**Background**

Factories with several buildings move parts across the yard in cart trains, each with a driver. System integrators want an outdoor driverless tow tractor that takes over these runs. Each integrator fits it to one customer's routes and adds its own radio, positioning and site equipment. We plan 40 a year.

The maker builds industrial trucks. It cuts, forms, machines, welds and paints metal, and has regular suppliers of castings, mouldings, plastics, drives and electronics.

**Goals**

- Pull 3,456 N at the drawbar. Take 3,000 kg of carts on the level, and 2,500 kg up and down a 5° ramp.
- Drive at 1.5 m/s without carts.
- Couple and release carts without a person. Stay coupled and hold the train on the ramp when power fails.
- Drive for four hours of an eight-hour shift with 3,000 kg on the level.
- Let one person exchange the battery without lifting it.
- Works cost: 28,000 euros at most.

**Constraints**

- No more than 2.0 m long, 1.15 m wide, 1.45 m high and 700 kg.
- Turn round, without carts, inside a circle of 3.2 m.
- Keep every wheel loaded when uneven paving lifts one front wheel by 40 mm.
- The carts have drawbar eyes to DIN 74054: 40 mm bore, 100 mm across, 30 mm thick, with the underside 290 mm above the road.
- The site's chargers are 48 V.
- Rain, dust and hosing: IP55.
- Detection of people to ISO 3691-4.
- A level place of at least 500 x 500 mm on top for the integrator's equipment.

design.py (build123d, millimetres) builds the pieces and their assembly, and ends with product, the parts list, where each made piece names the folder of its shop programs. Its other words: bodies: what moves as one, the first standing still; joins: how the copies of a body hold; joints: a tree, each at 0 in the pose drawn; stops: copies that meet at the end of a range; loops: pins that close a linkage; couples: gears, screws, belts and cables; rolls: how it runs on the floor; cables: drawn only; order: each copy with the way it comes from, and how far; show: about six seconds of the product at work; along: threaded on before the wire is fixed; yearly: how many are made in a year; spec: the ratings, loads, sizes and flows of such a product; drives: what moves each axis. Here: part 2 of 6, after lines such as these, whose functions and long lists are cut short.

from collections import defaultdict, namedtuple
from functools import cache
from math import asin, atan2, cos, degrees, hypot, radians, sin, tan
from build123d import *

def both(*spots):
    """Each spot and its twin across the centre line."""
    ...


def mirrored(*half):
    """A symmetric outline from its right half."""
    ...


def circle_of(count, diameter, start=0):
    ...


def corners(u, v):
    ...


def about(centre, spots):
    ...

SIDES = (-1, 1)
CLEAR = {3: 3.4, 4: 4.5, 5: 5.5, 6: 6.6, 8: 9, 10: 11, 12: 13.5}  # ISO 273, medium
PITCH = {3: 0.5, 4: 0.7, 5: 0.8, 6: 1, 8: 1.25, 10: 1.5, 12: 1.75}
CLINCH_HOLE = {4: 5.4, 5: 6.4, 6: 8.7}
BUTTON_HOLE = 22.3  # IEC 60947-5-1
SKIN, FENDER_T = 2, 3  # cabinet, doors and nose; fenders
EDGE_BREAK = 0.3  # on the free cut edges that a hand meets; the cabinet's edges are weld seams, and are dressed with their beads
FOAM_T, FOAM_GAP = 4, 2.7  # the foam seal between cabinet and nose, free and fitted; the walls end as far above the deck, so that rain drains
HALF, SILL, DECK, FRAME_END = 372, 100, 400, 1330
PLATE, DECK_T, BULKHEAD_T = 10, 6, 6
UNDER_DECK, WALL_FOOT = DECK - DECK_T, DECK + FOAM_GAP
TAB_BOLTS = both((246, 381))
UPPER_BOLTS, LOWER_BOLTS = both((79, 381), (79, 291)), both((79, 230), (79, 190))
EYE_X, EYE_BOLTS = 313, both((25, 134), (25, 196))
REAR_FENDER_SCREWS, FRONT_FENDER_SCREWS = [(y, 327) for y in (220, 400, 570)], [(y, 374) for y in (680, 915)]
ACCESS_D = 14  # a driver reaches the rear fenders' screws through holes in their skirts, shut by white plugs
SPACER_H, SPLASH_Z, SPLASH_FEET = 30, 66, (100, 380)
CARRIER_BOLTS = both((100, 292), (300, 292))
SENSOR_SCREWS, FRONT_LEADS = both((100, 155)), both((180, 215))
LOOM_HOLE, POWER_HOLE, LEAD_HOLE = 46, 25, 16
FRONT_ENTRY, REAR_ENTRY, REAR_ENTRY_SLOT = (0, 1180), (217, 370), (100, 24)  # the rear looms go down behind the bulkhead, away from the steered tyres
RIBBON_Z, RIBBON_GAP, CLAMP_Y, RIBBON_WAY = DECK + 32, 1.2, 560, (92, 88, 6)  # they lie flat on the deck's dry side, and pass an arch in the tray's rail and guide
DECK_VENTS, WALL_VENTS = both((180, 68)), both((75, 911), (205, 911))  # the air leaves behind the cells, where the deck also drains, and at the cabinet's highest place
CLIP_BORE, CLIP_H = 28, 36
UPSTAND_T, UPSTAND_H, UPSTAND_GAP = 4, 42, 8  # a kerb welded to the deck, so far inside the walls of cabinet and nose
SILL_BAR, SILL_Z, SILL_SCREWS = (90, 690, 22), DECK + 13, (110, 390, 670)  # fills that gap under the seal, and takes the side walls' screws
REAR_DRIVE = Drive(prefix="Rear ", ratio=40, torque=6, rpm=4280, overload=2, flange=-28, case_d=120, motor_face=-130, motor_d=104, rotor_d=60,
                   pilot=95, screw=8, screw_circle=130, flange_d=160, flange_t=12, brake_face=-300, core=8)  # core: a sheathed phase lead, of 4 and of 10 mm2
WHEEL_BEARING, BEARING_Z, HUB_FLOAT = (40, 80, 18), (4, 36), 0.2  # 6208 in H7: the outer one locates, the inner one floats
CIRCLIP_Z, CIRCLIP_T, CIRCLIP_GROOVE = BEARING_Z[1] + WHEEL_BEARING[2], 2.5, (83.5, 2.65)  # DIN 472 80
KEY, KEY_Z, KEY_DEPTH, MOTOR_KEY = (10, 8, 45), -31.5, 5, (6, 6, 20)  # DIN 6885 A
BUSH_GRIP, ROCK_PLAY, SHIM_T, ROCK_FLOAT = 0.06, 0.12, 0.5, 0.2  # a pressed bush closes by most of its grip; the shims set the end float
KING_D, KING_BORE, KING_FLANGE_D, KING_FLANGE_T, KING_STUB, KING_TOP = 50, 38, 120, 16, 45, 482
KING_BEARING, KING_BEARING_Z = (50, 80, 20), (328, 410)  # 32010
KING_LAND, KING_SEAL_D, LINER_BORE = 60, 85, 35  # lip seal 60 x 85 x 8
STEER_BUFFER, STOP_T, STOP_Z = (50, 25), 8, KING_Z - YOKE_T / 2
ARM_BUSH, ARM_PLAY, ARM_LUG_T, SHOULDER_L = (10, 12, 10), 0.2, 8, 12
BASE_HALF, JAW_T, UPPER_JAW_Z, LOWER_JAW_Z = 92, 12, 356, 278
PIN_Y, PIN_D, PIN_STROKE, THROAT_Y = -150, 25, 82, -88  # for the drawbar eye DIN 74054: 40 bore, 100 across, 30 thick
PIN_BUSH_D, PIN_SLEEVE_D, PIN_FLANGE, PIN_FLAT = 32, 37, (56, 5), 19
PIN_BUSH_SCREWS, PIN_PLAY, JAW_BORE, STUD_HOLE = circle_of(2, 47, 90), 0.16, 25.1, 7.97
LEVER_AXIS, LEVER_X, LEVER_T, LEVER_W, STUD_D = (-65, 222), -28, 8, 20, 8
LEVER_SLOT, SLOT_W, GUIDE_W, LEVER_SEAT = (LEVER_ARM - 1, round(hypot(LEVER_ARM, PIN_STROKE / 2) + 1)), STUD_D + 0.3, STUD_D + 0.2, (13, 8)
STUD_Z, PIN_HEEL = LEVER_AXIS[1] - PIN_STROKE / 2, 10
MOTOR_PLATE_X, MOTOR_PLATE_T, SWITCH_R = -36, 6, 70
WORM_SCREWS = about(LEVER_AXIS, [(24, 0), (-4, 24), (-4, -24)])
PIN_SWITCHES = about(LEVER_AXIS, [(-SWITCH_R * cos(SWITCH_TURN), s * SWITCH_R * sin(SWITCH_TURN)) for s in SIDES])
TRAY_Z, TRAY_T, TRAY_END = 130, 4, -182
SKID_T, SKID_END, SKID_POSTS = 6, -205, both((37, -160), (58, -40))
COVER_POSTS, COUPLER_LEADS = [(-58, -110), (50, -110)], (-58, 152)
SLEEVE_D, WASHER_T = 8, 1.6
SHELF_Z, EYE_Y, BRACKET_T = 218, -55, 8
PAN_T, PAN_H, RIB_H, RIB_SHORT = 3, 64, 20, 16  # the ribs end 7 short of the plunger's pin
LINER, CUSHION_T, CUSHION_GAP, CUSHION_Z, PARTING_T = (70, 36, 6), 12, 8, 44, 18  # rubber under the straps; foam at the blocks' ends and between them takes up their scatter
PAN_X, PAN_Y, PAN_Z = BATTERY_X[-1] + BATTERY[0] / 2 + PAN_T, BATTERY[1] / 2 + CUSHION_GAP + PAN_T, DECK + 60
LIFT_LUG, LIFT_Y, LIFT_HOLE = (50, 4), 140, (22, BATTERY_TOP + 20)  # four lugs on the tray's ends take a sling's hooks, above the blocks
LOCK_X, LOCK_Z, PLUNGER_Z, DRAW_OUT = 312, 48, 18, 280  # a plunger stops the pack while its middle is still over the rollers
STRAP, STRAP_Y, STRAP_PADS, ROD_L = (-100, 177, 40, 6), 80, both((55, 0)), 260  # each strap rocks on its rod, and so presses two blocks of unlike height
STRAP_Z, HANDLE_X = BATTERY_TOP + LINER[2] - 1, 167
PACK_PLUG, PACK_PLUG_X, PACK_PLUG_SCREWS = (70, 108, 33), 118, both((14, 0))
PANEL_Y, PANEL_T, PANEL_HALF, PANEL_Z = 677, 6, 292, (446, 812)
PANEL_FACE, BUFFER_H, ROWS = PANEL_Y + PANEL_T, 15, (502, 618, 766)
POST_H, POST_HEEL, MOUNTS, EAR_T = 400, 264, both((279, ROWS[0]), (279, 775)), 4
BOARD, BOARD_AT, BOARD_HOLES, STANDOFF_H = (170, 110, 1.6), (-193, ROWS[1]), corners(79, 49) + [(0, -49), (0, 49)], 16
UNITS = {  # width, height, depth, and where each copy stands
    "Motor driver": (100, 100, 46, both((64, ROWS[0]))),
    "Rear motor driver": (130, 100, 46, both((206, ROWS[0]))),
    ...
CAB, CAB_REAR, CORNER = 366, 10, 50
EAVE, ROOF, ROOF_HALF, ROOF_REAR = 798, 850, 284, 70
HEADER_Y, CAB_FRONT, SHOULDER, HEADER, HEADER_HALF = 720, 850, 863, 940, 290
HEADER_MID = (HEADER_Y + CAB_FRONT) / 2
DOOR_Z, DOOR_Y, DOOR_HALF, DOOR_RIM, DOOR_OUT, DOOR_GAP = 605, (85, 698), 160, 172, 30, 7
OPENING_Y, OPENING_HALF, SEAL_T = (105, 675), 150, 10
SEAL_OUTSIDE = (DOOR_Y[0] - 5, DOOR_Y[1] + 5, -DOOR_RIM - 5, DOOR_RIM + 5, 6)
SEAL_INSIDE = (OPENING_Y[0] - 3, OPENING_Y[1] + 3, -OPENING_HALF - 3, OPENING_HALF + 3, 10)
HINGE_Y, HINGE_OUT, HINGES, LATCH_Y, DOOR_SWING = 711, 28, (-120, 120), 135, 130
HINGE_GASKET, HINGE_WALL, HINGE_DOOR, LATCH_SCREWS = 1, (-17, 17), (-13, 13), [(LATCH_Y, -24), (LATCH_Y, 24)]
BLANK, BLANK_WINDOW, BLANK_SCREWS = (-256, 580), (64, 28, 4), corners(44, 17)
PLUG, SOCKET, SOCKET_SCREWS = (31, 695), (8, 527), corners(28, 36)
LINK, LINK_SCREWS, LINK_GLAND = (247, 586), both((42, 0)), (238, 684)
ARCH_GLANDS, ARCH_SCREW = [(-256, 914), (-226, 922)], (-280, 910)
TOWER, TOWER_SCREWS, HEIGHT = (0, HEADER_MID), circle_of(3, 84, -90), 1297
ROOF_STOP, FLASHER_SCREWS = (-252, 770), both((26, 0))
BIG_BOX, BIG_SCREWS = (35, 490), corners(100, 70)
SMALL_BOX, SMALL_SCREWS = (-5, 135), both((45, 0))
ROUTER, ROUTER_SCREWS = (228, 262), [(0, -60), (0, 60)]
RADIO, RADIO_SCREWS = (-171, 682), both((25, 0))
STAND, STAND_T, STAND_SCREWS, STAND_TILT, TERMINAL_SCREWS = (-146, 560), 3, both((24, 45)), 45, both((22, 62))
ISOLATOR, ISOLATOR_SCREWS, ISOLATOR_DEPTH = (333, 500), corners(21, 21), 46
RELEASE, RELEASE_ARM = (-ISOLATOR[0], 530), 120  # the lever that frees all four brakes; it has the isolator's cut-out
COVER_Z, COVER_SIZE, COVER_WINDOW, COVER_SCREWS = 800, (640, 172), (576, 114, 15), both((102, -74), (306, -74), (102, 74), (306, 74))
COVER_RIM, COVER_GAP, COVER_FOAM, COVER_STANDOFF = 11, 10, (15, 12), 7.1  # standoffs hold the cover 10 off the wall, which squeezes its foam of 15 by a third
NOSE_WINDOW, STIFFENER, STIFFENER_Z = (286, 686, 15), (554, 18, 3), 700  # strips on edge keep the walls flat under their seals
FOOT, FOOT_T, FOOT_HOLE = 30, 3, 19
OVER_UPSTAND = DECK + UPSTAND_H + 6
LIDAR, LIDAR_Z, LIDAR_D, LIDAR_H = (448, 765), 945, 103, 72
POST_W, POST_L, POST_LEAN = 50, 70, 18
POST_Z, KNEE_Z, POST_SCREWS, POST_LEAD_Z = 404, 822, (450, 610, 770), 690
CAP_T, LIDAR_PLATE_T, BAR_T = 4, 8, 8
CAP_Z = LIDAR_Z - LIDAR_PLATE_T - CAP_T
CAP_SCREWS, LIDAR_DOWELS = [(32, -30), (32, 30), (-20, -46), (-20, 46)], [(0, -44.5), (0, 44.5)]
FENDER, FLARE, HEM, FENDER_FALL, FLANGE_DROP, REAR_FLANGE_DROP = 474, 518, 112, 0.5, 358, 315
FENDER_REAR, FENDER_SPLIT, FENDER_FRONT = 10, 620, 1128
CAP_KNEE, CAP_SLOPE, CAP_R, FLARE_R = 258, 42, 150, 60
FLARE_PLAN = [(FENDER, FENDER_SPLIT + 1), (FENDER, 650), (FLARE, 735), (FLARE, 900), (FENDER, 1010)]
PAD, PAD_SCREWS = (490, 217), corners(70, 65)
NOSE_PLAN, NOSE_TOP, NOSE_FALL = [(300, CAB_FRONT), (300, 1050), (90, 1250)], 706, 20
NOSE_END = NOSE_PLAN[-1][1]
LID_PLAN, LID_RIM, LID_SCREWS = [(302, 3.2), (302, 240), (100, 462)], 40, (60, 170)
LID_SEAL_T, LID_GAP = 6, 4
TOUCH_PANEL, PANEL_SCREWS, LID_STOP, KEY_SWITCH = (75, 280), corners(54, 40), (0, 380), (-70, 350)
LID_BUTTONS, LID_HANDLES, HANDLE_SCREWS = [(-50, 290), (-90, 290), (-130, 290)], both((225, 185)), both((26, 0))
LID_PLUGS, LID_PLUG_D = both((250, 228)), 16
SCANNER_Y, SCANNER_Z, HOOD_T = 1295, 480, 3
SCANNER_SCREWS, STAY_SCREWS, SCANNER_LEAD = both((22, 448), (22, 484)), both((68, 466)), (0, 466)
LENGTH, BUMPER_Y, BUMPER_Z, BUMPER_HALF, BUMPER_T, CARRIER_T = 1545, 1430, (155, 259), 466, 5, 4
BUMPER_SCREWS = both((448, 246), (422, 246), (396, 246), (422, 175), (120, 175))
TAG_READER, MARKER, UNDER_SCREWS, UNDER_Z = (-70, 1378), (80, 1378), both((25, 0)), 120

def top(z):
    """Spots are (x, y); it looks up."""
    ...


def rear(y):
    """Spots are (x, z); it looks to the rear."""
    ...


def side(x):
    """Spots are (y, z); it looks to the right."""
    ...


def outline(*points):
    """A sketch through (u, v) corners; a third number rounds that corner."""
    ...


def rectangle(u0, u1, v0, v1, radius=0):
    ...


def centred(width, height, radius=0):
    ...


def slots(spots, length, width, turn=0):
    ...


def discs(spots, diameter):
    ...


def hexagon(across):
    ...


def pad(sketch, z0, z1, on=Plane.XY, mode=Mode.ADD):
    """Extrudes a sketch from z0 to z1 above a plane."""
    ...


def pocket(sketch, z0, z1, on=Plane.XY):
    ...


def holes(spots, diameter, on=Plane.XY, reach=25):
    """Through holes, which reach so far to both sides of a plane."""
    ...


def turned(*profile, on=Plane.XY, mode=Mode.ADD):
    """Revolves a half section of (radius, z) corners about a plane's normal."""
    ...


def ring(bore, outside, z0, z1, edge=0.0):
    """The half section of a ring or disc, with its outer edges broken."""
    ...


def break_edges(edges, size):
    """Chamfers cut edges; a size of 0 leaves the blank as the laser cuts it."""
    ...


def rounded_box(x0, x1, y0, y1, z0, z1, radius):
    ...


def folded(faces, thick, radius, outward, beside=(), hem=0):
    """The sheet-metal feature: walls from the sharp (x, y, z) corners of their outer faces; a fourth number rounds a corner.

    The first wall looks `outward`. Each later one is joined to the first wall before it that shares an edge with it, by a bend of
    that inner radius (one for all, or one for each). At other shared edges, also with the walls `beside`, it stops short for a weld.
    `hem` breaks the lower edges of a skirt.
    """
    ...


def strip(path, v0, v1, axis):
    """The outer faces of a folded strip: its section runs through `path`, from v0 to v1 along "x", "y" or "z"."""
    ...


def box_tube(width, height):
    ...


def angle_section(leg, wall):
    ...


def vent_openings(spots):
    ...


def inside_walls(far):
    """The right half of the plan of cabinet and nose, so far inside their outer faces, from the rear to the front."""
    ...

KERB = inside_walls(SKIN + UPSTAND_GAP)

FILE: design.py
@cache
def make_pin_bush():
    """Guides the pin over its whole length; the slot keeps the stud from turning and ends the stroke. z = 0 under the lower jaw."""
    r, seat, sleeve, flange, thick = PIN_D / 2, (PIN_BUSH_D - 0.04) / 2, PIN_SLEEVE_D / 2, PIN_FLANGE[0] / 2, PIN_FLANGE[1]
    stud = STUD_Z - LOWER_JAW_Z
    low = stud - PIN_HEEL
    with BuildPart() as bush:
        turned((r + 0.5, low), (sleeve - 0.5, low), (sleeve, low + 0.5), (sleeve, -thick), (flange, -thick), (flange, 0), (seat, 0), (seat, JAW_T - 0.5), (seat - 0.5, JAW_T),
               (r + 0.5, JAW_T), (r, JAW_T - 0.5), (r, low + 0.5))
        pocket(slots([(0, stud + PIN_STROKE / 2)], PIN_STROKE + GUIDE_W, GUIDE_W, 90), -sleeve, 0, side(0))
        pocket(rectangle(-flange, -PIN_FLAT, -flange, flange), -thick, 0)  # clear of the lever
        holes(PIN_BUSH_SCREWS, CLEAR[4])
    return bush.part


@cache
def make_coupler_pin():
    """z = 0 on its stud."""
    r, tip = (PIN_D - PIN_PLAY) / 2, LOWER_JAW_Z + JAW_T - 2 - STUD_Z
    with BuildPart() as pin:
        turned((0, -PIN_HEEL), (r - 1, -PIN_HEEL), (r, 1 - PIN_HEEL), (r, tip - 3), (r - 2, tip), (0, tip))
        holes([(0, 0)], STUD_HOLE, side(0))
    return pin.part


@cache
def make_pin_lever():
    near, far = LEVER_SLOT
    with BuildPart() as lever:
        pad(slots([(far / 2, 0)], far + LEVER_W, LEVER_W), 0, LEVER_T)
        pad(discs([(0, 0)], 28), 0, LEVER_T)
        pocket(slots([((near + far) / 2, 0)], far - near + SLOT_W, SLOT_W), 0, LEVER_T)
        pocket(slots([(0, 0)], *LEVER_SEAT), 0, LEVER_T)  # on the two flats of the gearmotor's shaft
    return lever.part


@cache
def make_lower_base():
    with BuildPart() as base:
        pad(rectangle(-BASE_HALF, BASE_HALF, TRAY_Z - 5, 245, 4), 0, PLATE)
        holes(LOWER_BOLTS, CLEAR[10])
        holes([COUPLER_LEADS], LEAD_HOLE)
    return base.part


@cache
def make_coupler_tray():
    x = BASE_HALF + 1
    with BuildPart() as tray:
        floor = [(u, v, 0, *r) for u, v, *r in mirrored((x, -PLATE), (x, -150), (76, TRAY_END, 5))]
        cheeks = [[(s * x, -PLATE, 0), (s * x, -150, 0), (s * x, -150, 24), (s * x, -PLATE, 46)] for s in SIDES]
        folded([floor, *cheeks], TRAY_T, TRAY_T, (0, 0, -1))
        holes(SKID_POSTS, CLEAR[6])
        holes(COVER_POSTS, CLEAR[4])
    return tray.part


@cache
def make_motor_plate():
    with BuildPart() as plate:
        pad(outline((-PLATE, TRAY_Z + TRAY_T), (-PLATE, 240), (-50, 260, 10), (-100, 270, 10), (-138, 270, 10), (-138, TRAY_Z + TRAY_T)), 0, MOTOR_PLATE_T)
        holes([LEVER_AXIS], 20.4)
        holes(WORM_SCREWS, CLEAR[5])
        holes(PIN_SWITCHES, 8)  # M8 x 1
    return plate.part


@cache
def make_coupler_cover():
    wall, mouth, floor, crown, x, right, opening = 2.5, -42, 166, LOWER_JAW_Z - 3, 86, 66, 60
    shape = lambda w: [rounded_box(-x + w, right - w, -190 + w, 10, floor + w, crown - w, 30 - w), rounded_box(-x + 0.5 + w, -37.5 - w, -118 + w, 10, 215 + w, 330 - w, 20 - w)]
    with BuildPart() as cover:
        add(shape(0))
        pad(discs(COVER_POSTS, 12), TRAY_Z + TRAY_T, floor + 10)
        add(shape(wall), mode=Mode.SUBTRACT)
        pocket(rectangle(-100, 100, mouth, 20), 100, 350)
        pocket(slots([(0, PIN_Y / 2)], opening - PIN_Y, opening, 90), crown - 16, crown + 1)
        pocket(rectangle(MOTOR_PLATE_X - 1, 0, -140, 0), crown - 16, crown + 1)
        pocket(rectangle(MOTOR_PLATE_X - 1, MOTOR_PLATE_X + MOTOR_PLATE_T + 1, -140, 0), floor - 1, floor + 6)
        pocket(discs(COVER_POSTS, 3.3), TRAY_Z, TRAY_Z + 20)
    return cover.part


@cache
def make_skid_plate():
    with BuildPart() as plate:
        pad(rectangle(-73, 73, SKID_END, -15, 5), 0, SKID_T)
        holes(SKID_POSTS, SLEEVE_D + 0.4)
    return plate.part


# ---------------------------------------------------------------- eye brackets
@cache
def make_bracket_back():
    with BuildPart() as back:
        pad(rectangle(-43, 43, SILL + 4, SHELF_Z + BRACKET_T, 2), 0, BRACKET_T)
        holes(EYE_BOLTS, CLEAR[10])
    return back.part


@cache
def make_bracket_shelf():
    with BuildPart() as shelf:
        pad(outline(*mirrored((31, -88, 8), (41, -66, 8), (41, -BRACKET_T))), 0, BRACKET_T)
        holes([(0, EYE_Y)], CLEAR[12])
    return shelf.part


@cache
def make_bracket_foot():
    with BuildPart() as foot:
        pad(outline(*mirrored((41, -62, 12), (41, -BRACKET_T))), 0, BRACKET_T)
    return foot.part


@cache
def make_bracket_rib():
    low = SILL + 4 + BRACKET_T
    with BuildPart() as rib:
        pad(outline((-BRACKET_T, low), (-BRACKET_T, SHELF_Z), (-36, SHELF_Z), (-36, low)), 0, BRACKET_T)
    return rib.part


# ---------------------------------------------------------------- battery tray and control plate
@cache
def make_battery_tray():
    plan = [(-PAN_X, -PAN_Y), (PAN_X, -PAN_Y), (PAN_X, PAN_Y), (-PAN_X, PAN_Y)]
    with BuildPart() as tray:
        folded([[(x, y, 0) for x, y in plan], *strip(plan + plan[:1], 0, PAN_H, "z")], PAN_T, PAN_T, (0, 0, -1))
        holes(both((LOCK_X, LOCK_Z)), CLINCH_HOLE[6], rear(PAN_Y), 5)
        pocket(slots([(LOCK_X - DRAW_OUT / 2, PLUNGER_Z)], DRAW_OUT + 10, 10), 0, PAN_T, rear(PAN_Y))  # the plunger's slot
    return tray.part


@cache
def make_tray_rib():  # parts the blocks, stiffens the floor and takes the tie rods
    half = PAN_Y - RIB_SHORT
    with BuildPart() as rib:
        pad(rectangle(-half, half, 0, RIB_H), -PLATE / 2, PLATE / 2)
        holes(both((STRAP_Y, 0)), 6, rear(0))
    return rib.part


@cache
def make_lifting_lug():
    """Lapped on an end of the tray; a quarter of the pack, 500 N, hangs on it."""
    (width, thick), (hole, eye) = LIFT_LUG, LIFT_HOLE
    with BuildPart() as lug:
        pad(outline(*mirrored((width / 2, PAN_Z + 12, 4), (width / 2, eye + width / 2, 20))), 0, thick)
        holes([(0, eye)], hole)
    return lug.part


@cache
def make_battery_pad(thick=LINER[2]):
    with BuildPart() as liner:
        pad(rectangle(-LINER[0] / 2, LINER[0] / 2, -LINER[1] / 2, LINER[1] / 2, 4), 0, thick)
    return liner.part


@cache
def make_battery_strap():
    """x = 0 on its rod, and runs outward."""
    start, end, width, thick = STRAP
    with BuildPart() as strap:
        pad(rectangle(start, end, -width / 2, width / 2, 5), 0, thick)
        holes([(0, 0)], 7.5)
        holes([(HANDLE_X, 0)], CLEAR[6])
        holes(about((PACK_PLUG_X, 0), PACK_PLUG_SCREWS), 6)
    return strap.part


def unit_screws(name):
    width = UNITS[name][0]
    u = width / 2 + 7
    return corners(u, 20) if width > 120 else [(-u, 13), (u, -13)]


@cache
def make_control_plate():
    with BuildPart() as plate:
        pad(rectangle(-PANEL_HALF, PANEL_HALF, *PANEL_Z, 8), 0, PANEL_T)
        holes(MOUNTS, CLEAR[6])
        holes([p for name, unit in UNITS.items() for at in unit[3] for p in about(at, unit_screws(name))], 4)
        holes(about(BOARD_AT, BOARD_HOLES), 4.2)
    return plate.part


@cache
def make_controller_board():
    with BuildPart() as board:
        pad(rectangle(-BOARD[0] / 2, BOARD[0] / 2, -BOARD[1] / 2, BOARD[1] / 2), 0, BOARD[2])
        holes(BOARD_HOLES, 3.2)
    return board.part


# ---------------------------------------------------------------- cabinet: folded facets, welded at their seams
REAR_HALF, SIDE_REAR = CAB - CORNER, CAB_REAR + CORNER
CORNER_R, REAR_WALL, CORNER_L = strip(mirrored((CAB, SIDE_REAR), (REAR_HALF, CAB_REAR)), WALL_FOOT, EAVE, "z")
SIDE_WALLS = [strip([(s * CAB, SIDE_REAR), (s * CAB, HEADER_Y)], WALL_FOOT, EAVE, "z")[0] for s in SIDES]
ROOF_TOP = [(x, y, ROOF) for x, y in mirrored((ROOF_HALF, ROOF_REAR), (ROOF_HALF, HEADER_Y))]
REAR_SLOPE = mirrored((REAR_HALF, CAB_REAR, EAVE), (ROOF_HALF, ROOF_REAR, ROOF))
SIDE_SLOPES = [[(s * CAB, SIDE_REAR, EAVE), (s * CAB, HEADER_Y, EAVE), (s * ROOF_HALF, HEADER_Y, ROOF), (s * ROOF_HALF, ROOF_REAR, ROOF)] for s in SIDES]
FACETS = [[(s * REAR_HALF, CAB_REAR, EAVE), (s * CAB, SIDE_REAR, EAVE), (s * ROOF_HALF, ROOF_REAR, ROOF)] for s in SIDES]
FACET_PLANE = Plane(FACETS[1][0], (1, 1, 0), (Vector(FACETS[1][1]) - Vector(FACETS[1][0])).cross(Vector(FACETS[1][2]) - Vector(FACETS[1][0])))
SHOULDER_SLOPE = atan2(HEADER - SHOULDER, CAB - HEADER_HALF)
HEADER_INSIDE = [(CAB - SKIN, SHOULDER - SKIN * tan(radians(45) - SHOULDER_SLOPE / 2), SKIN), (HEADER_HALF - SKIN * tan(SHOULDER_SLOPE / 2), HEADER - SKIN, SKIN)]


def shoulder(s):
    """The middle of the header's sloping shoulder; spots run along its fall."""
    return Plane((s * (CAB + HEADER_HALF) / 2, HEADER_MID, (SHOULDER + HEADER) / 2), (s * cos(SHOULDER_SLOPE), 0, -sin(SHOULDER_SLOPE)), (s * sin(SHOULDER_SLOPE), 0, cos(SHOULDER_SLOPE)))


def doorway(s):
    """A side wall's outer face: spots are (y, height from the door's middle)."""
    return Plane((s * CAB, 0, DOOR_Z), (0, 1, 0), (s, 0, 0))


def local(plane, faces):
    return [[tuple(plane.to_local_coords(Vector(p))) for p in face] for face in faces]


@cache
def make_rear_wall():
    on = rear(CAB_REAR)
    with BuildPart() as wall:
        folded([REAR_WALL, CORNER_L, CORNER_R], SKIN, SKIN, (0, -1, 0), [*SIDE_WALLS, REAR_SLOPE, *FACETS])
        pocket(Pos(*BLANK) * centred(*BLANK_WINDOW), -SKIN, 0, on)
        holes(about(BLANK, BLANK_SCREWS), CLINCH_HOLE[4], on)
        holes([PLUG], 30, on)
        holes([SOCKET], 48, on)
        holes(about(SOCKET, SOCKET_SCREWS) + about(LINK, LINK_SCREWS), CLEAR[4], on)
        holes([LINK_GLAND], 12.3, on)
    return wall.part


@cache
def make_side_wall():
    """Drawn as the right one, on its outer face."""
    with BuildPart() as wall:
        face, *beside = local(side(CAB), [SIDE_WALLS[1], CORNER_R, SIDE_SLOPES[1]])
        folded([face], SKIN, SKIN, (0, 0, 1), beside)
        pocket(rectangle(*OPENING_Y, DOOR_Z - OPENING_HALF, DOOR_Z + OPENING_HALF, 8), -SKIN, 0)
        holes([(HINGE_Y, DOOR_Z + v + w) for v in HINGES for w in HINGE_WALL], CLEAR[4])
        pocket(slots([(y, SILL_Z) for y in SILL_SCREWS], 10, CLEAR[6], 90), -SKIN, 0)
    return wall.part


ROOF_SCREWS = about(BIG_BOX, BIG_SCREWS) + about(SMALL_BOX, SMALL_SCREWS) + about(ROUTER, ROUTER_SCREWS) + about(RADIO, RADIO_SCREWS)


@cache
def make_roof():
    with BuildPart() as roof:
        folded([ROOF_TOP, REAR_SLOPE, *SIDE_SLOPES], SKIN, SKIN, (0, 0, 1), [REAR_WALL, *SIDE_WALLS, *FACETS])
        holes(ROOF_SCREWS, CLEAR[5], top(ROOF))
        holes(about(STAND, STAND_SCREWS), CLINCH_HOLE[4], top(ROOF))
    return roof.part


@cache
def make_corner_facet():
    with BuildPart() as facet:
        face, *beside = local(FACET_PLANE, [FACETS[1], CORNER_R, REAR_SLOPE, SIDE_SLOPES[1]])
        folded([face], SKIN, SKIN, (0, 0, 1), beside)
    return facet.part


@cache
def make_header():
    with BuildPart() as header:
        faces = strip(mirrored((CAB, WALL_FOOT), (CAB, SHOULDER), (HEADER_HALF, HEADER)), HEADER_Y, CAB_FRONT, "y")
        folded([faces[k] for k in (2, 1, 3, 0, 4)], SKIN, SKIN, (0, 0, 1))
        holes([ROOF_STOP], BUTTON_HOLE, top(HEADER))
        holes([TOWER], 30, top(HEADER))
        holes(about(TOWER, TOWER_SCREWS), CLEAR[5], top(HEADER))
        holes([(LIDAR[1], z) for z in POST_SCREWS], CLEAR[6], side(0), 400)
        holes([(LIDAR[1], POST_LEAD_Z)], LEAD_HOLE, side(0), 400)
        for s in SIDES:
            holes(FLASHER_SCREWS, CLEAR[4], shoulder(s), 5)
            holes([(0, 0)], 10, shoulder(s), 5)
    return header.part


@cache
def make_header_arch():
    """Closes the step from the roof up to the header; it ends flush with the roof's underside, so that no gas collects behind it."""
    with BuildPart() as arch:
        pad(outline(*mirrored((ROOF_HALF - 1, ROOF - SKIN), (CAB - SKIN, EAVE - SKIN), *HEADER_INSIDE)), 0, SKIN)
        holes(ARCH_GLANDS, 16.3)
        holes([ARCH_SCREW], CLINCH_HOLE[4])
    return arch.part


@cache
def make_front_wall():
    (half, high, radius), nose = NOSE_WINDOW, NOSE_PLAN[0][0] - SKIN
    with BuildPart() as wall:
        pad(outline(*mirrored((CAB - SKIN, WALL_FOOT), *HEADER_INSIDE)), 0, SKIN)
        pocket(outline(*mirrored((nose, DECK), (nose, OVER_UPSTAND), (half, OVER_UPSTAND), (half, high, radius))), 0, SKIN)  # opens into the nose, over the upstand
        pocket(Pos(0, COVER_Z) * centred(*COVER_WINDOW), 0, SKIN)
        holes(about((0, COVER_Z), COVER_SCREWS), COVER_STANDOFF)
        vent_openings(WALL_VENTS)
        for spot in (ISOLATOR, RELEASE):
            holes([spot], 45)
            holes(about(spot, ISOLATOR_SCREWS), CLEAR[4])
    return wall.part


@cache
def make_wall_stiffener():
    """Stands on the front wall between its windows, over the rear wall's foot, and along sill and head of each doorway, where it is also the gutter."""
    length, width, thick = STIFFENER
    with BuildPart() as stiffener:
        pad(outline(*mirrored((length / 2, 0), (length / 2, width, 6))), 0, thick)
    return stiffener.part


@cache
def make_front_cover():
    """A shallow pan, whose rim stiffens it and keeps jets off its seal. z = 0 on its outer face."""
    x, y = COVER_SIZE[0] / 2, COVER_SIZE[1] / 2
    plan = [(-x, -y), (x, -y), (x, y), (-x, y)]
    with BuildPart() as cover:
        folded([[(u, v, 0) for u, v in plan], *strip(plan + plan[:1], 0, -COVER_RIM, "z")], SKIN, SKIN, (0, 0, 1))
        holes(COVER_SCREWS, CLEAR[5])
    return cover.part


@cache
def make_cover_gasket():  # glued into the cover
    thick, width = COVER_FOAM
    with BuildPart() as gasket:
        pad(centred(COVER_WINDOW[0] + 2 * width, COVER_WINDOW[1] + 2 * width, COVER_WINDOW[2] + width), 0, thick)
        pocket(centred(*COVER_WINDOW), 0, thick)
    return gasket.part


@cache
def make_deck_seal():
    """A hollow D profile, 12 proud and 20 wide, stuck round the upstand; the walls slide over it and squeeze it to 8, however deck and walls stray in height."""
    low, high = DECK + SILL_BAR[2], DECK + UPSTAND_H
    with BuildPart() as seal:
        pad(outline(*mirrored(*inside_walls(0.5))), low, high)
        chamfer(seal.edges().filter_by(Plane.XY), 6)
        pocket(outline(*mirrored(*KERB)), low, high)
    return seal.part


@cache
def make_cabinet_tab():
    with BuildPart() as tab:
        folded(strip([(-SKIN, 368), (-SKIN, DECK + SKIN), (CAB_REAR - SKIN, DECK + CAB_REAR), (CAB_REAR - SKIN, 421)], -20, 20, "x"), SKIN, SKIN, (0, -1, 0))
        holes([(0, TAB_BOLTS[0][1])], CLEAR[8], rear(0))
    return tab.part


@cache
def make_foot(leg=FOOT, wall=FOOT_T, hole=FOOT_HOLE):
    """Welded to cabinet or nose and screwed to the deck; on a side plate it carries the splash plate."""
    with BuildPart() as foot:
        pad(angle_section(leg, wall), -FOOT / 2, FOOT / 2)
        holes([(hole, 0)], CLEAR[6], rear(0), wall)
    return foot.part


@cache
def make_door():
    """A folded channel; its two ends are welded in all round, so that the pan is watertight."""
    with BuildPart() as door:
        upper, face, lower = strip(mirrored((DOOR_RIM, DOOR_GAP), (DOOR_HALF, DOOR_OUT)), DOOR_Y[0] + SKIN, DOOR_Y[1] - SKIN, "x")
        folded([face, upper, lower], SKIN, SKIN, (0, 0, 1))
        holes([(LATCH_Y, 0)], 20.4, top(DOOR_OUT))
        holes(LATCH_SCREWS, CLEAR[4], top(DOOR_OUT))
    return door.part


@cache
def make_door_end(hinged=False):
    with BuildPart() as end:
        pad(outline(*mirrored((DOOR_RIM, DOOR_GAP), (DOOR_HALF, DOOR_OUT, 2 * SKIN))), 0, SKIN)
        if hinged:
            holes([(v + w, 17) for v in HINGES for w in HINGE_DOOR], CLEAR[4])
    return end.part


@cache
def make_door_seal():
    with BuildPart() as seal:
        pad(rectangle(*SEAL_OUTSIDE), 0, SEAL_T)
        pocket(rectangle(*SEAL_INSIDE), 0, SEAL_T)
    return seal.part


@cache
def make_blanking_plate():
    with BuildPart() as plate:
        pad(rectangle(-52, 52, -25, 25, 3), 0, SKIN)
        holes(BLANK_SCREWS, CLEAR[4])
    return plate.part


@cache
def make_blanking_gasket():
    with BuildPart() as gasket:
        add(make_blanking_plate())
        pocket(centred(*BLANK_WINDOW), 0, SKIN)
    return gasket.part


STAND_SLOPE = Plane((0, 0, 22), (1, 0, 0), (0, -sin(radians(STAND_TILT)), cos(radians(STAND_TILT))))


@cache
def make_terminal_stand():
    rise = STAND_SLOPE.from_local_coords((0, 100, 0))
    with BuildPart() as stand:
        folded(strip([(62, 0), (0, 0), (0, 22), (rise.Y, rise.Z)], -36, 36, "x"), STAND_T, STAND_T, (0, 0, -1))
        holes(STAND_SCREWS, CLEAR[4], reach=5)
        holes(TERMINAL_SCREWS, CLEAR[4], STAND_SLOPE, 5)
    return stand.part


# ---------------------------------------------------------------- lidar arms; x runs outward
POST_X = CAB + POST_W / 2
NECK_LENGTH = (CAP_Z - KNEE_Z) / cos(radians(POST_LEAN))
NECK_LEAD = NECK_LENGTH - 40


def mitre(z, angle):
    return Plane((0, 0, z), (0, 1, 0), (sin(radians(angle)), 0, cos(radians(angle))))


@cache
def make_lidar_post():
    """z = 0 at the knee."""
    with BuildPart() as post:
        pad(box_tube(POST_W, POST_L), POST_Z - KNEE_Z, 20)
        split(bisect_by=mitre(0, POST_LEAN / 2), keep=Keep.BOTTOM)
        holes([(0, z - KNEE_Z) for z in POST_SCREWS], CLEAR[6], side(-POST_W / 2), 5)
        holes([(0, POST_LEAD_Z - KNEE_Z)], LEAD_HOLE, side(-POST_W / 2), 5)
    return post.part


@cache
def make_post_bar():  # welded into the post at both ends, for the threads
    with BuildPart() as bar:
        pad(rectangle(-22, 22, POST_Z, KNEE_Z - 6), 0, BAR_T)
        holes([(0, z) for z in POST_SCREWS], 6)
        holes([(0, POST_LEAD_Z)], LEAD_HOLE + 8)
    return bar.part


@cache
def make_lidar_neck():
    """z = 0 at the knee."""
    with BuildPart() as neck:
        pad(box_tube(POST_W, POST_L), -20, NECK_LENGTH + 20)
        split(bisect_by=mitre(0, -POST_LEAN / 2), keep=Keep.TOP)
        split(bisect_by=mitre(NECK_LENGTH, -POST_LEAN), keep=Keep.BOTTOM)
        holes([(0, NECK_LEAD)], 12, side(-POST_W / 2), 5)
    return neck.part


def cap_outline():
    return outline((-52, -38, 4), (-28, -55, 8), (30, -55, 20), (54, -28, 20), (54, 28, 20), (30, 55, 20), (-28, 55, 8), (-52, 38, 4))


@cache
def make_arm_cap():
    with BuildPart() as cap:
        pad(cap_outline(), 0, CAP_T)
        holes([(0, 0)], 14)
        holes(CAP_SCREWS, CLEAR[5])
    return cap.part


@cache
def make_lidar_plate():
    with BuildPart() as plate:
        pad(cap_outline(), 0, LIDAR_PLATE_T)
        holes([(0, 0)], CLEAR[6])  # 1/4-20 UNC
        holes(LIDAR_DOWELS, 4)
        holes(CAP_SCREWS, 5)
    return plate.part


# ---------------------------------------------------------------- fenders; drawn as the right ones
def fender_z(x):
    return DECK - FENDER_FALL * (x - HALF)


def under_fender(x):
    return fender_z(x) - FENDER_T * hypot(1, FENDER_FALL)


def cap_y(z, inset=0):
    """Where the sloping part of the rear cap, or a face so far inside it, has that height."""
    return FENDER_REAR + (z - CAP_KNEE) / tan(radians(CAP_SLOPE)) + inset / sin(radians(CAP_SLOPE))


def forward(face):
    """The same face at the fenders' front end."""
    return [(x, FENDER_REAR + FENDER_FRONT - y, *rest) for x, y, *rest in face]


CREASE = [(x, cap_y(fender_z(x)), fender_z(x)) for x in (FENDER, HALF)]
CAP_FOOT = strip([(FENDER_REAR, HEM), (FENDER_REAR, CAP_KNEE)], HALF, FENDER, "x")[0]
CAP_RISE = [(HALF, FENDER_REAR, CAP_KNEE), (FENDER, FENDER_REAR, CAP_KNEE), *CREASE]
FENDER_TOP = [*CREASE, (HALF, FENDER_SPLIT, DECK), (FENDER, FENDER_SPLIT, fender_z(FENDER))]
SKIRT_KNEE = CAP_KNEE - FENDER_T * tan(radians(45 - CAP_SLOPE / 2))


@cache
def make_fender_cap(s=1):
    with BuildPart() as cap:
        folded([CAP_FOOT, CAP_RISE], FENDER_T, CAP_R - FENDER_T, (0, -1, 0), [FENDER_TOP])
        if s < 0:
            mirror(about=Plane.YZ, mode=Mode.REPLACE)
    return cap.part

@cache
def make_rear_fender(s=1, edge=EDGE_BREAK):
    skirt = [CREASE[0], (FENDER, FENDER_REAR, CAP_KNEE, CAP_R - FENDER_T), (FENDER, FENDER_REAR, HEM), (FENDER, FENDER_SPLIT, HEM), FENDER_TOP[3]]
    flange = strip([(HALF, DECK), (HALF, REAR_FLANGE_DROP)], CREASE[1][1], FENDER_SPLIT, "y")[0]
    with BuildPart() as fender:
        folded([FENDER_TOP, flange, skirt], FENDER_T, [FENDER_T, 4], (0, 0, 1), [CAP_RISE, CAP_FOOT])
        break_edges(fender.edges().filter_by(Axis.Y).group_by(Axis.Z)[0], edge)  # the hem
        holes(REAR_FENDER_SCREWS, CLEAR[6], side(HALF), 5)
        holes(REAR_FENDER_SCREWS, ACCESS_D, side(FENDER), 5)
        if s < 0:
            holes(about(PAD, PAD_SCREWS), CLEAR[5], side(FENDER), 5)
            holes([PAD], POWER_HOLE, side(FENDER), 5)
            mirror(about=Plane.YZ, mode=Mode.REPLACE)
    return fender.part


@cache
def make_front_fender(s=1):
    start, crease = FLARE_PLAN[0][1], forward(CREASE)
    crown = [(HALF, start, DECK), (FENDER, start, fender_z(FENDER)), *[(x, y, fender_z(x), FLARE_R) for x, y in FLARE_PLAN[1:]], *crease]
    flange = strip([(HALF, DECK), (HALF, FLANGE_DROP)], start, crease[1][1], "y")[0]
    with BuildPart() as fender:
        folded([crown, flange], FENDER_T, FENDER_T, (0, 0, 1), [forward(CAP_RISE)])
        holes(FRONT_FENDER_SCREWS, CLINCH_HOLE[6], side(HALF), 5)
        if s < 0:
            mirror(about=Plane.YZ, mode=Mode.REPLACE)
    return fender.part


@cache
def make_fender_skirt(s=1, edge=EDGE_BREAK):
    high = [(x, y, under_fender(x)) for x, y in FLARE_PLAN]
    low = [(x, y, z) for (x, y), z in zip(FLARE_PLAN, (HEM, HEM, HEM, 290, 268))]  # the wheel arch
    z = under_fender(FENDER)
    end = forward([(FENDER, FENDER_REAR + FENDER_T, HEM), (FENDER, FENDER_REAR + FENDER_T, SKIRT_KNEE, CAP_R - FENDER_T), (FENDER, cap_y(z, FENDER_T), z)])
    faces = [[low[0], low[1], high[1], high[0]], [low[1], low[2], high[2], high[1]],
             [low[2], (FLARE, 765, HEM, 6), (FLARE, 775, 225, 80), (FLARE, 840, 290, 80), low[3], high[3], high[2]],
             [low[3], low[4], high[4], high[3]], [low[4], (FENDER, 1060, 220, 70), (FENDER, 1070, HEM, 6), *end, high[4]]]
    with BuildPart() as skirt:
        folded(faces, FENDER_T, [FLARE_R, FLARE_R - FENDER_T, FLARE_R - FENDER_T, FLARE_R], (1, 0, 0), hem=edge)
        if s < 0:
            mirror(about=Plane.YZ, mode=Mode.REPLACE)
    return skirt.part


@cache
def make_fender_rib():
    x0, x1 = HALF + FENDER_T, FENDER - FENDER_T
    with BuildPart() as rib:
        pad(outline((x0, HEM), (x1, HEM), (x1, under_fender(x1) - 8), (x1 - 8, under_fender(x1 - 8)), (x0 + 12, under_fender(x0 + 12)), (x0, DECK - 16)), 0, FENDER_T)
    return rib.part


# ---------------------------------------------------------------- nose and bumper
LID = Plane((0, CAB_FRONT, NOSE_TOP), (1, 0, 0), (0, sin(radians(NOSE_FALL)), cos(radians(NOSE_FALL))))
LID_SPOTS = [tuple(LID.from_local_coords((0, v, -25)))[1:] for v in LID_SCREWS]


@cache
def make_nose():
    plan = mirrored((NOSE_PLAN[0][0], CAB_FRONT + FOAM_GAP), *NOSE_PLAN[1:])
    high = lambda y: NOSE_TOP - (SKIN + LID_GAP) / cos(radians(NOSE_FALL)) - (y - CAB_FRONT) * tan(radians(NOSE_FALL))
    faces = [[(*p, WALL_FOOT), (*q, WALL_FOOT), (*q, high(q[1])), (*p, high(p[1]))] for p, q in zip(plan, plan[1:])]
    with BuildPart() as nose:
        folded([faces[k] for k in (2, 1, 3, 0, 4)], SKIN, 4, (0, 1, 0))
        holes(LID_SPOTS, CLINCH_HOLE[5], side(0), 400)
        holes(STAY_SCREWS, CLINCH_HOLE[6], rear(NOSE_END), 5)
        holes([SCANNER_LEAD], LEAD_HOLE, rear(NOSE_END), 5)
    return nose.part


@cache
def make_nose_lid():
    plan = mirrored(*LID_PLAN)
    rims = strip(plan, 0, -LID_RIM, "z")
    lean = lambda p: (p[0], p[1] + 16, p[2]) if p[1:] == (LID_PLAN[0][1], -LID_RIM) else p  # clear of the front wall
    with BuildPart() as lid:
        folded([[(u, v, 0) for u, v in plan], *[[lean(p) for p in rims[k]] for k in (2, 1, 3, 0, 4)]], SKIN, SKIN, (0, 0, 1))
        pocket(Pos(*TOUCH_PANEL) * rectangle(-46, 46, -33, 33, 2), -SKIN, 0)
        holes([LID_STOP, KEY_SWITCH, *LID_BUTTONS], BUTTON_HOLE, reach=5)
        holes(LID_PLUGS, LID_PLUG_D, reach=5)
        holes(about(TOUCH_PANEL, PANEL_SCREWS) + [p for at in LID_HANDLES for p in about(at, HANDLE_SCREWS)], CLEAR[4], reach=5)
        holes([(v, -25) for v in LID_SCREWS], CLEAR[5], side(0), 400)
    return lid.part


@cache
def make_lid_seal():
    """Lies under the lid, over the nose's upper edge."""
    (x, _), (_, knee), (tip, end) = [(u, (y - CAB_FRONT) / cos(radians(NOSE_FALL))) for u, y in NOSE_PLAN]
    outside, inside = mirrored((x, 5.5), (x, knee + 8), (tip + 1, end + 8)), mirrored((x - 14, 5.5), (x - 14, knee - 6), (tip - 5, end - 12))
    with BuildPart() as seal:
        pad(outline(*outside, *inside[::-1]), 0, LID_SEAL_T)
    return seal.part


@cache
def make_nose_seal():
    """Lies on the front wall, behind the rear edges of nose and lid."""
    x = NOSE_PLAN[0][0]
    inside = mirrored((x - SKIN, WALL_FOOT), (x - SKIN, OVER_UPSTAND), (x - 10, OVER_UPSTAND), (x - 10, NOSE_TOP - 14))
    with BuildPart() as seal:
        pad(outline(*mirrored((x + 4, WALL_FOOT), (x + 4, NOSE_TOP + 6)), *inside[::-1]), 0, FOAM_T)
    return seal.part


@cache
def make_scanner_stay():
    y = NOSE_END + HOOD_T
    with BuildPart() as stay:
        faces = strip(mirrored((82, y), (48, y), (48, SCANNER_Y)), 432, 500, "z")
        folded([faces[k] for k in (2, 1, 3, 0, 4)], HOOD_T, HOOD_T, (0, 1, 0))
        holes(STAY_SCREWS, CLEAR[6], rear(y), 5)
        holes(SCANNER_SCREWS, CLEAR[5], rear(SCANNER_Y), 5)
        holes([SCANNER_LEAD], LEAD_HOLE, rear(SCANNER_Y), 5)
    return stay.part


@cache
def make_scanner_hood():
    z0, z1 = SCANNER_Z - 72, SCANNER_Z + 72
    with BuildPart() as hood:
        visors = [[(x, y, z, *r) for x, y, *r in mirrored((64, SCANNER_Y), (64, SCANNER_Y + 122, 45))] for z in (z0, z1)]
        folded([strip([(SCANNER_Y, z0), (SCANNER_Y, z1)], -64, 64, "x")[0], *visors], HOOD_T, HOOD_T, (0, -1, 0))
        holes(SCANNER_SCREWS, CLEAR[5], rear(SCANNER_Y), 5)
        holes([SCANNER_LEAD], LEAD_HOLE, rear(SCANNER_Y), 5)
    return hood.part


CARRIER_Z = BUMPER_Z[1] - 4


@cache
def make_bumper_carrier():
    with BuildPart() as carrier:
        folded(strip([(BUMPER_Y, CARRIER_Z), (FRAME_END + CARRIER_T, CARRIER_Z), (FRAME_END + CARRIER_T, 310)], -350, 350, "x"), CARRIER_T, CARRIER_T, (0, 0, 1))
        holes(CARRIER_BOLTS, CLEAR[8], rear(FRAME_END), 5)
    return carrier.part


@cache
def make_bumper_gusset():
    z = CARRIER_Z - CARRIER_T
    with BuildPart() as gusset:
        pad(outline((FRAME_END, z - 10), (FRAME_END + 10, z), (BUMPER_Y, z), (BUMPER_Y, 190), (FRAME_END, 170)), 0, CARRIER_T)
    return gusset.part


@cache
def make_bumper_back(edge=EDGE_BREAK):
    with BuildPart() as back:
        pad(rectangle(-BUMPER_HALF, BUMPER_HALF, *BUMPER_Z, 4), 0, BUMPER_T)
        break_edges(back.edges().filter_by(Plane.XY), edge)
        holes(BUMPER_SCREWS, CLEAR[8])
        holes(FRONT_LEADS[1:], LEAD_HOLE)
    return back.part


@cache
def make_corner_bracket():
    with BuildPart() as bracket:
        folded(strip([(0, -38), (0, 38), (40, 38)], -44, 44, "z"), HOOD_T, HOOD_T, (-1, 0, 0))
        holes([(-4, v) for v in (-24, 24)], CLEAR[6], side(0), 5)
        holes([(24, -30), (24, 30)], CLEAR[4], rear(38), 5)
        holes([(24, 0)], 10, rear(38), 5)
    return bracket.part


@cache
def make_sensor_bracket():
    with BuildPart() as bracket:
        folded(strip([(1410, UNDER_Z), (FRAME_END, UNDER_Z), (FRAME_END, 168)], -130, 130, "x"), HOOD_T, 4, (0, 0, -1))
        holes(SENSOR_SCREWS, CLEAR[6], rear(FRAME_END), 5)
        holes(about(TAG_READER, UNDER_SCREWS) + about(MARKER, UNDER_SCREWS), CLEAR[4], top(UNDER_Z), 5)
        holes([TAG_READER, MARKER], 10, top(UNDER_Z), 5)
    return bracket.part


# ---------------------------------------------------------------- standard parts
THREADS = defaultdict(list)
CAP_HEAD = {3: (5.5, 2.5), 4: (7, 3), 5: (8.5, 4), 6: (10, 5), 8: (13, 6), 10: (16, 8)}  # head, key
BUTTON_HEAD = {4: (7.6, 2.2, 2.5), 5: (9.5, 2.75, 3), 6: (10.5, 3.3, 4), 6.35: (11.1, 3.4, 4), 8: (14, 4.4, 5)}  # head, height, key
HEX_HEAD = {6: (10, 4, 5.2), 8: (13, 5.3, 6.8), 10: (16, 6.4, 8.4), 12: (18, 7.5, 10.8)}  # across flats, bolt head, nut


def thread(piece, d, pitch, start, end, male=True):
    """Lists a thread of a bought unit."""
    THREADS[piece].append({"male": male, "d": d, "pitch": pitch, "from": list(start), "to": list(end)})


def tapped(piece, spots, d, depth, on=Plane.XY, pitch=None):
    """Tapped holes of a bought unit, from a plane along its normal, or against it for a negative depth."""
    pocket(discs(spots, d), *sorted((0, depth)), on)
    for spot in spots:
        thread(piece, d, pitch or PITCH[d], on.from_local_coords((*spot, 0)), on.from_local_coords((*spot, depth)), male=False)


def shank(d, length):
    return [(0, -length), (0.4 * d, -length), (d / 2, 0.1 * d - length), (d / 2, 0)]


def hex_body(across, z0, z1):
    """A hexagon with its corners chamfered."""
    corner = across / 2 / cos(radians(30))
    with BuildPart() as body:
        pad(hexagon(across), z0, z1)
        turned(*ring(0, 2 * corner + 0.1, z0, z1, corner - across / 2), mode=Mode.INTERSECT)
    return body.part


@cache
def make_cap_screw(d, length):
    head, key = CAP_HEAD[d]
    with BuildPart() as screw:
        turned(*shank(d, length), (head / 2, 0), (head / 2, 0.9 * d), (head / 2 - 0.1 * d, d), (0, d))
        pocket(hexagon(key), 0.45 * d, d)
    return screw.part


@cache
def make_button_screw(d, length):
    head, high, key = BUTTON_HEAD[d]
    with BuildPart() as screw:
        turned(*shank(d, length), (head / 2, 0), (head / 2, 0.15 * high), (0.45 * head, 0.4 * high), (0.2 * head, high), (0, high))
        pocket(hexagon(key), 0.4 * high, high)
    return screw.part


@cache
def make_set_screw(d, length):
    with BuildPart() as screw:
        turned(*shank(d, length), (0, 0))
        pocket(hexagon(d / 2), -0.39 * length, 0)
    return screw.part


@cache
def make_lidar_screw():
    thread("Lidar screw", 6.35, 1.27, (0, 0, 0), (0, 0, -15.9))
    return make_button_screw(6.35, 15.9)


@cache
def make_bolt(d, length):
    with BuildPart() as bolt:
        turned(*shank(d, length), (0, 0))
        add(hex_body(HEX_HEAD[d][0], 0, HEX_HEAD[d][1]))
    return bolt.part


@cache
def make_shoulder_screw():  # ISO 7379; z = 0 at the shoulder's end
    r = (ARM_BUSH[0] - 0.04) / 2
    thread("Shoulder screw", 8, 1.25, (0, 0, 0), (0, 0, -13))
    with BuildPart() as screw:
        turned(*shank(8, 13), (r, 0), (r, SHOULDER_L), (8, SHOULDER_L), (8, SHOULDER_L + 6), (7, SHOULDER_L + 7), (0, SHOULDER_L + 7))
        pocket(hexagon(5), SHOULDER_L + 3, SHOULDER_L + 7)
    return screw.part


@cache
def make_arm_bush():
    r, R, length = ARM_BUSH[0] / 2, (ARM_BUSH[1] + BUSH_GRIP) / 2, ARM_BUSH[2]
    with BuildPart() as bush:
        turned((r, 1), (9, 1), (9, 0), (R, 0), (R, 1.5 - length), (R - 0.3, 1 - length), (r, 1 - length))
    return bush.part


@cache
def make_tapping_screw():
    with BuildPart() as screw:
        turned((0, -13), (0.4, -13), (2.1, -9.6), (2.1, 0), (4, 0), (4, 2), (2.6, 3.5), (0, 3.5))
    return screw.part


@cache
def make_rod(d, length):
    with BuildPart() as rod:
        turned(*shank(d, length), (0, 0))
    return rod.part


@cache
def make_nut(d):
    with BuildPart() as nut:
        add(hex_body(HEX_HEAD[d][0], 0, HEX_HEAD[d][2]))
        holes([(0, 0)], d)
    return nut.part


@cache
def make_nylon_nut(d):
    across, _, high = HEX_HEAD[d]
    with BuildPart() as nut:
        add(hex_body(across, 0, high))
        turned((0, high), (0.46 * across, high), (0.4 * across, high + 0.3 * d), (0, high + 0.3 * d))
        holes([(0, 0)], d)
    return nut.part


@cache
def make_switch_nut():  # M8 x 1
    with BuildPart() as nut:
        add(hex_body(HEX_HEAD[8][0], 0, 4))
        holes([(0, 0)], 8)
    return nut.part


@cache
def make_gland_nut(d):
    with BuildPart() as nut:
        add(hex_body(1.5 * d, 0, d / 2))
        holes([(0, 0)], d)
    return nut.part


@cache
def make_clinch_nut(d):
    body, high = {4: (7.9, 2), 5: (8.7, 2), 6: (11, 4)}[d]
    with BuildPart() as nut:
        turned((d / 2, -0.9), (CLINCH_HOLE[d] / 2, -0.9), (CLINCH_HOLE[d] / 2, 0), (body / 2, 0), (body / 2, high), (d / 2, high))
    return nut.part


@cache
def make_standoff(d=3, outside=4.2, high=STANDOFF_H):
    with BuildPart() as standoff:
        turned(*ring(d, outside, 0, high))
    return standoff.part


@cache
def make_dowel(d, length):
    with BuildPart() as dowel:
        turned(*ring(0, d, 0, length, 0.4))
    return dowel.part


@cache
def make_gland(d):
    across, cap, high = {12: (15, 16.7, 22), 16: (19, 21.2, 25)}[d]
    with BuildPart() as gland:
        turned((d / 4 + 0.5, -8), (d / 2, -8), (d / 2, 7), (cap / 2, 7), (cap / 2, high - 6), (d / 2, high), (d / 4 + 0.5, high))
        pad(hexagon(across) - discs([(0, 0)], d), 0, 3.5)
    return gland.part


@cache
def make_grommet(hole, wall, grips=0):
    r, lip = hole / 2, 3 if hole > 20 else 2
    bore = grips / 2 or r - lip
    with BuildPart() as grommet:
        turned((bore, -wall - 2), (r, -wall - 2), (r + lip / 2, -wall), (r, -wall), (r, 0), (r + lip, 0), (r + lip, 2), (bore, 2))
    return grommet.part


PIERCED = defaultdict(list)  # the cables that pass each sealing plug: (x, y, diameter)


@cache
def make_loom_seal(piece):
    """A cable entry whose membrane grips each cable; it is split, so that leads pass with their plugs on."""
    length, width = REAR_ENTRY_SLOT
    with BuildPart() as seal:
        if piece == "Kingpin plug":
            turned(*ring(0, KING_BORE + 1.4, -5, 0, 1))
        elif piece == "Cable entry front":
            add(make_grommet(LOOM_HOLE, DECK_T))
            pad(discs([(0, 0)], LOOM_HOLE), -4, 0)
        else:
            for lip, z0, z1 in ((6, 0, 2), (0, -DECK_T, 0), (3, -DECK_T - 2, -DECK_T)):
                pad(slots([(0, 0)], length + lip, width + lip), z0, z1)
            for z0, z1 in ((0, 2), (-DECK_T - 2, -4)):
                pocket(slots([(0, 0)], length - 6, width - 6), z0, z1)
        for x, y, d in PIERCED[piece]:
            holes([(x, y)], d)
    return seal.part


@cache
def make_kingpin_liner():  # keeps the twisting loom off the steel
    r, seat = LINER_BORE / 2, KING_BORE / 2
    with BuildPart() as liner:
        turned((r, -20), (seat - 0.5, -20), (seat, -19), (seat, 0), (seat + 3, 0), (seat + 3, 4), (r, 4, 3))
    return liner.part


@cache
def make_loom_clip():
    with BuildPart() as clip:
        pad(centred(30, 30, 3), 0, 3)
        pad(centred(6, 10), 3, CLIP_H)
        pad(discs([(0, CLIP_H)], CLIP_BORE + 4), -5, 5, rear(0))
        holes([(0, CLIP_H)], CLIP_BORE, rear(0))
    return clip.part


@cache
def make_ribbon_clamp():
    width, high = RIBBON_WAY[0], RIBBON_Z - DECK
    with BuildPart() as clamp:
        pad(centred(width, 30, 3), 0, 3)
        pad(rectangle(-width / 2, width / 2, 3, high + 8), -4, 4, rear(0))
        pocket(slots([(0, high)], width - 6, REAR_DRIVE.core), -4, 4, rear(0))
    return clamp.part


@cache
def make_blanking_plug():
    with BuildPart() as plug:
        turned((0, -SKIN - 2), (15, -SKIN - 2), (16.5, -SKIN), (15, -SKIN), (15, 0), (19, 0), (19, 3, 2), (0, 4))
    return plug.part


@cache
def make_hole_plug(hole, wall):
    r = hole / 2
    with BuildPart() as plug:
        turned((0, -wall - 3), (r - 0.5, -wall - 3), (r + 0.4, -wall), (r, -wall), (r, 0), (r + 1.5, 0), (r + 1, 0.8), (0, 1))
    return plug.part


@cache
def make_eye_bolt():  # DIN 580 M12
    thread("Eye bolt", 12, 1.75, (0, 0, 0), (0, 0, -20.5))
    with BuildPart() as bolt:
        turned(*shank(12, 20.5), (15, 0), (15, 5), (11, 10), (0, 10))
        with Locations(Pos(0, 0, 28) * Rot(0, 90, 0)):
            Torus(21, 6)
    return bolt.part


@cache
def make_hex_spacer():
    with BuildPart() as spacer:
        pad(hexagon(10), 0, SPACER_H)
        tapped("Hex spacer", [(0, 0)], 6, 13)
        tapped("Hex spacer", [(0, 0)], 6, -13, top(SPACER_H))
    return spacer.part


@cache
def make_plain_ring(bore, outside, high):
    """A washer, a shim or a spacing sleeve."""
    with BuildPart() as part:
        turned(*ring(bore, outside, 0, high))
    return part.part


@cache
def make_rubber_buffer():
    thread("Rubber buffer", 6, 1, (0, 0, 0), (0, 0, -12))
    with BuildPart() as buffer:
        turned(*shank(6, 12), (10, 0), (10, BUFFER_H), (0, BUFFER_H))
        tapped("Rubber buffer", [(0, 0)], 6, -8, top(BUFFER_H))
    return buffer.part


@cache
def make_steering_buffer():
    r, high = STEER_BUFFER[0] / 2, STEER_BUFFER[1]
    thread("Steering buffer", 10, 1.5, (0, 0, 0), (0, 0, -16))
    with BuildPart() as buffer:
        turned(*shank(10, 16), (r, 0), (r, high, 3), (0, high))
    return buffer.part


def locknut(piece, d, outside, face, width):
    thread(piece, d, 1.5, (0, 0, 0), (0, 0, width), male=False)
    with BuildPart() as nut:
        turned((d / 2, 0), (face / 2, 0), (outside / 2, 2), (outside / 2, width), (d / 2, width))
        with PolarLocations(outside / 2, 4):
            Box(4, 5, 2 * width, mode=Mode.SUBTRACT)
    return nut.part


@cache
def make_shaft_locknut():  # KM8
    return locknut("Shaft locknut", WHEEL_BEARING[0], 58, 50, 9)


@cache
def make_kingpin_locknut():  # KM10
    return locknut("Kingpin locknut", KING_D, 70, 61, 11)


@cache
def make_ring(bore, outside, width):
    """A ring of a ball bearing, or a lip seal."""
    with BuildPart() as part:
        turned(*ring(bore, outside, 0, width, 0.5))
    return part.part


@cache
def make_hub_circlip():  # without its eyes
    with BuildPart() as clip:
        turned(*ring(70, CIRCLIP_GROOVE[0], 0, CIRCLIP_T))
        pocket(rectangle(-9, 9, 0, CIRCLIP_GROOVE[0]), 0, CIRCLIP_T)
    return clip.part


@cache
def make_taper_cone():
    with BuildPart() as cone:
        turned((KING_D / 2, 0), (33, 0), (37, 4.5), (33, KING_BEARING[2]), (KING_D / 2, KING_BEARING[2]))
    return cone.part


@cache
def make_taper_cup():
    with BuildPart() as cup:
        turned((37.05, 4.5), (KING_BEARING[1] / 2, 4.5), (KING_BEARING[1] / 2, KING_BEARING[2]), (33.05, KING_BEARING[2]))
    return cup.part


@cache
def make_key():
    with BuildPart() as key:
        pad(slots([(0, 0)], KEY[2], KEY[0]), 0, KEY[1])
    return key.part


# ---------------------------------------------------------------- bought units of the wheel drive
SHAFT_FLAT, BRAKE_KEY, ENCODER_FLAT, OUTPUT_D = 8.5, 5, 3.5, 52
BRAKE_PLUG, RELEASE_FERRULE, ENCODER_PLUG = (0, 50, -16), (22, 46, -16), (0, 40, -37)


def named(drive, piece):
    return (drive.prefix + piece).capitalize()


def motor_flange(drive):
    return outline(*[(u, v, 8) for u, v in circle_of(4, drive.flange_d, 22.5)])
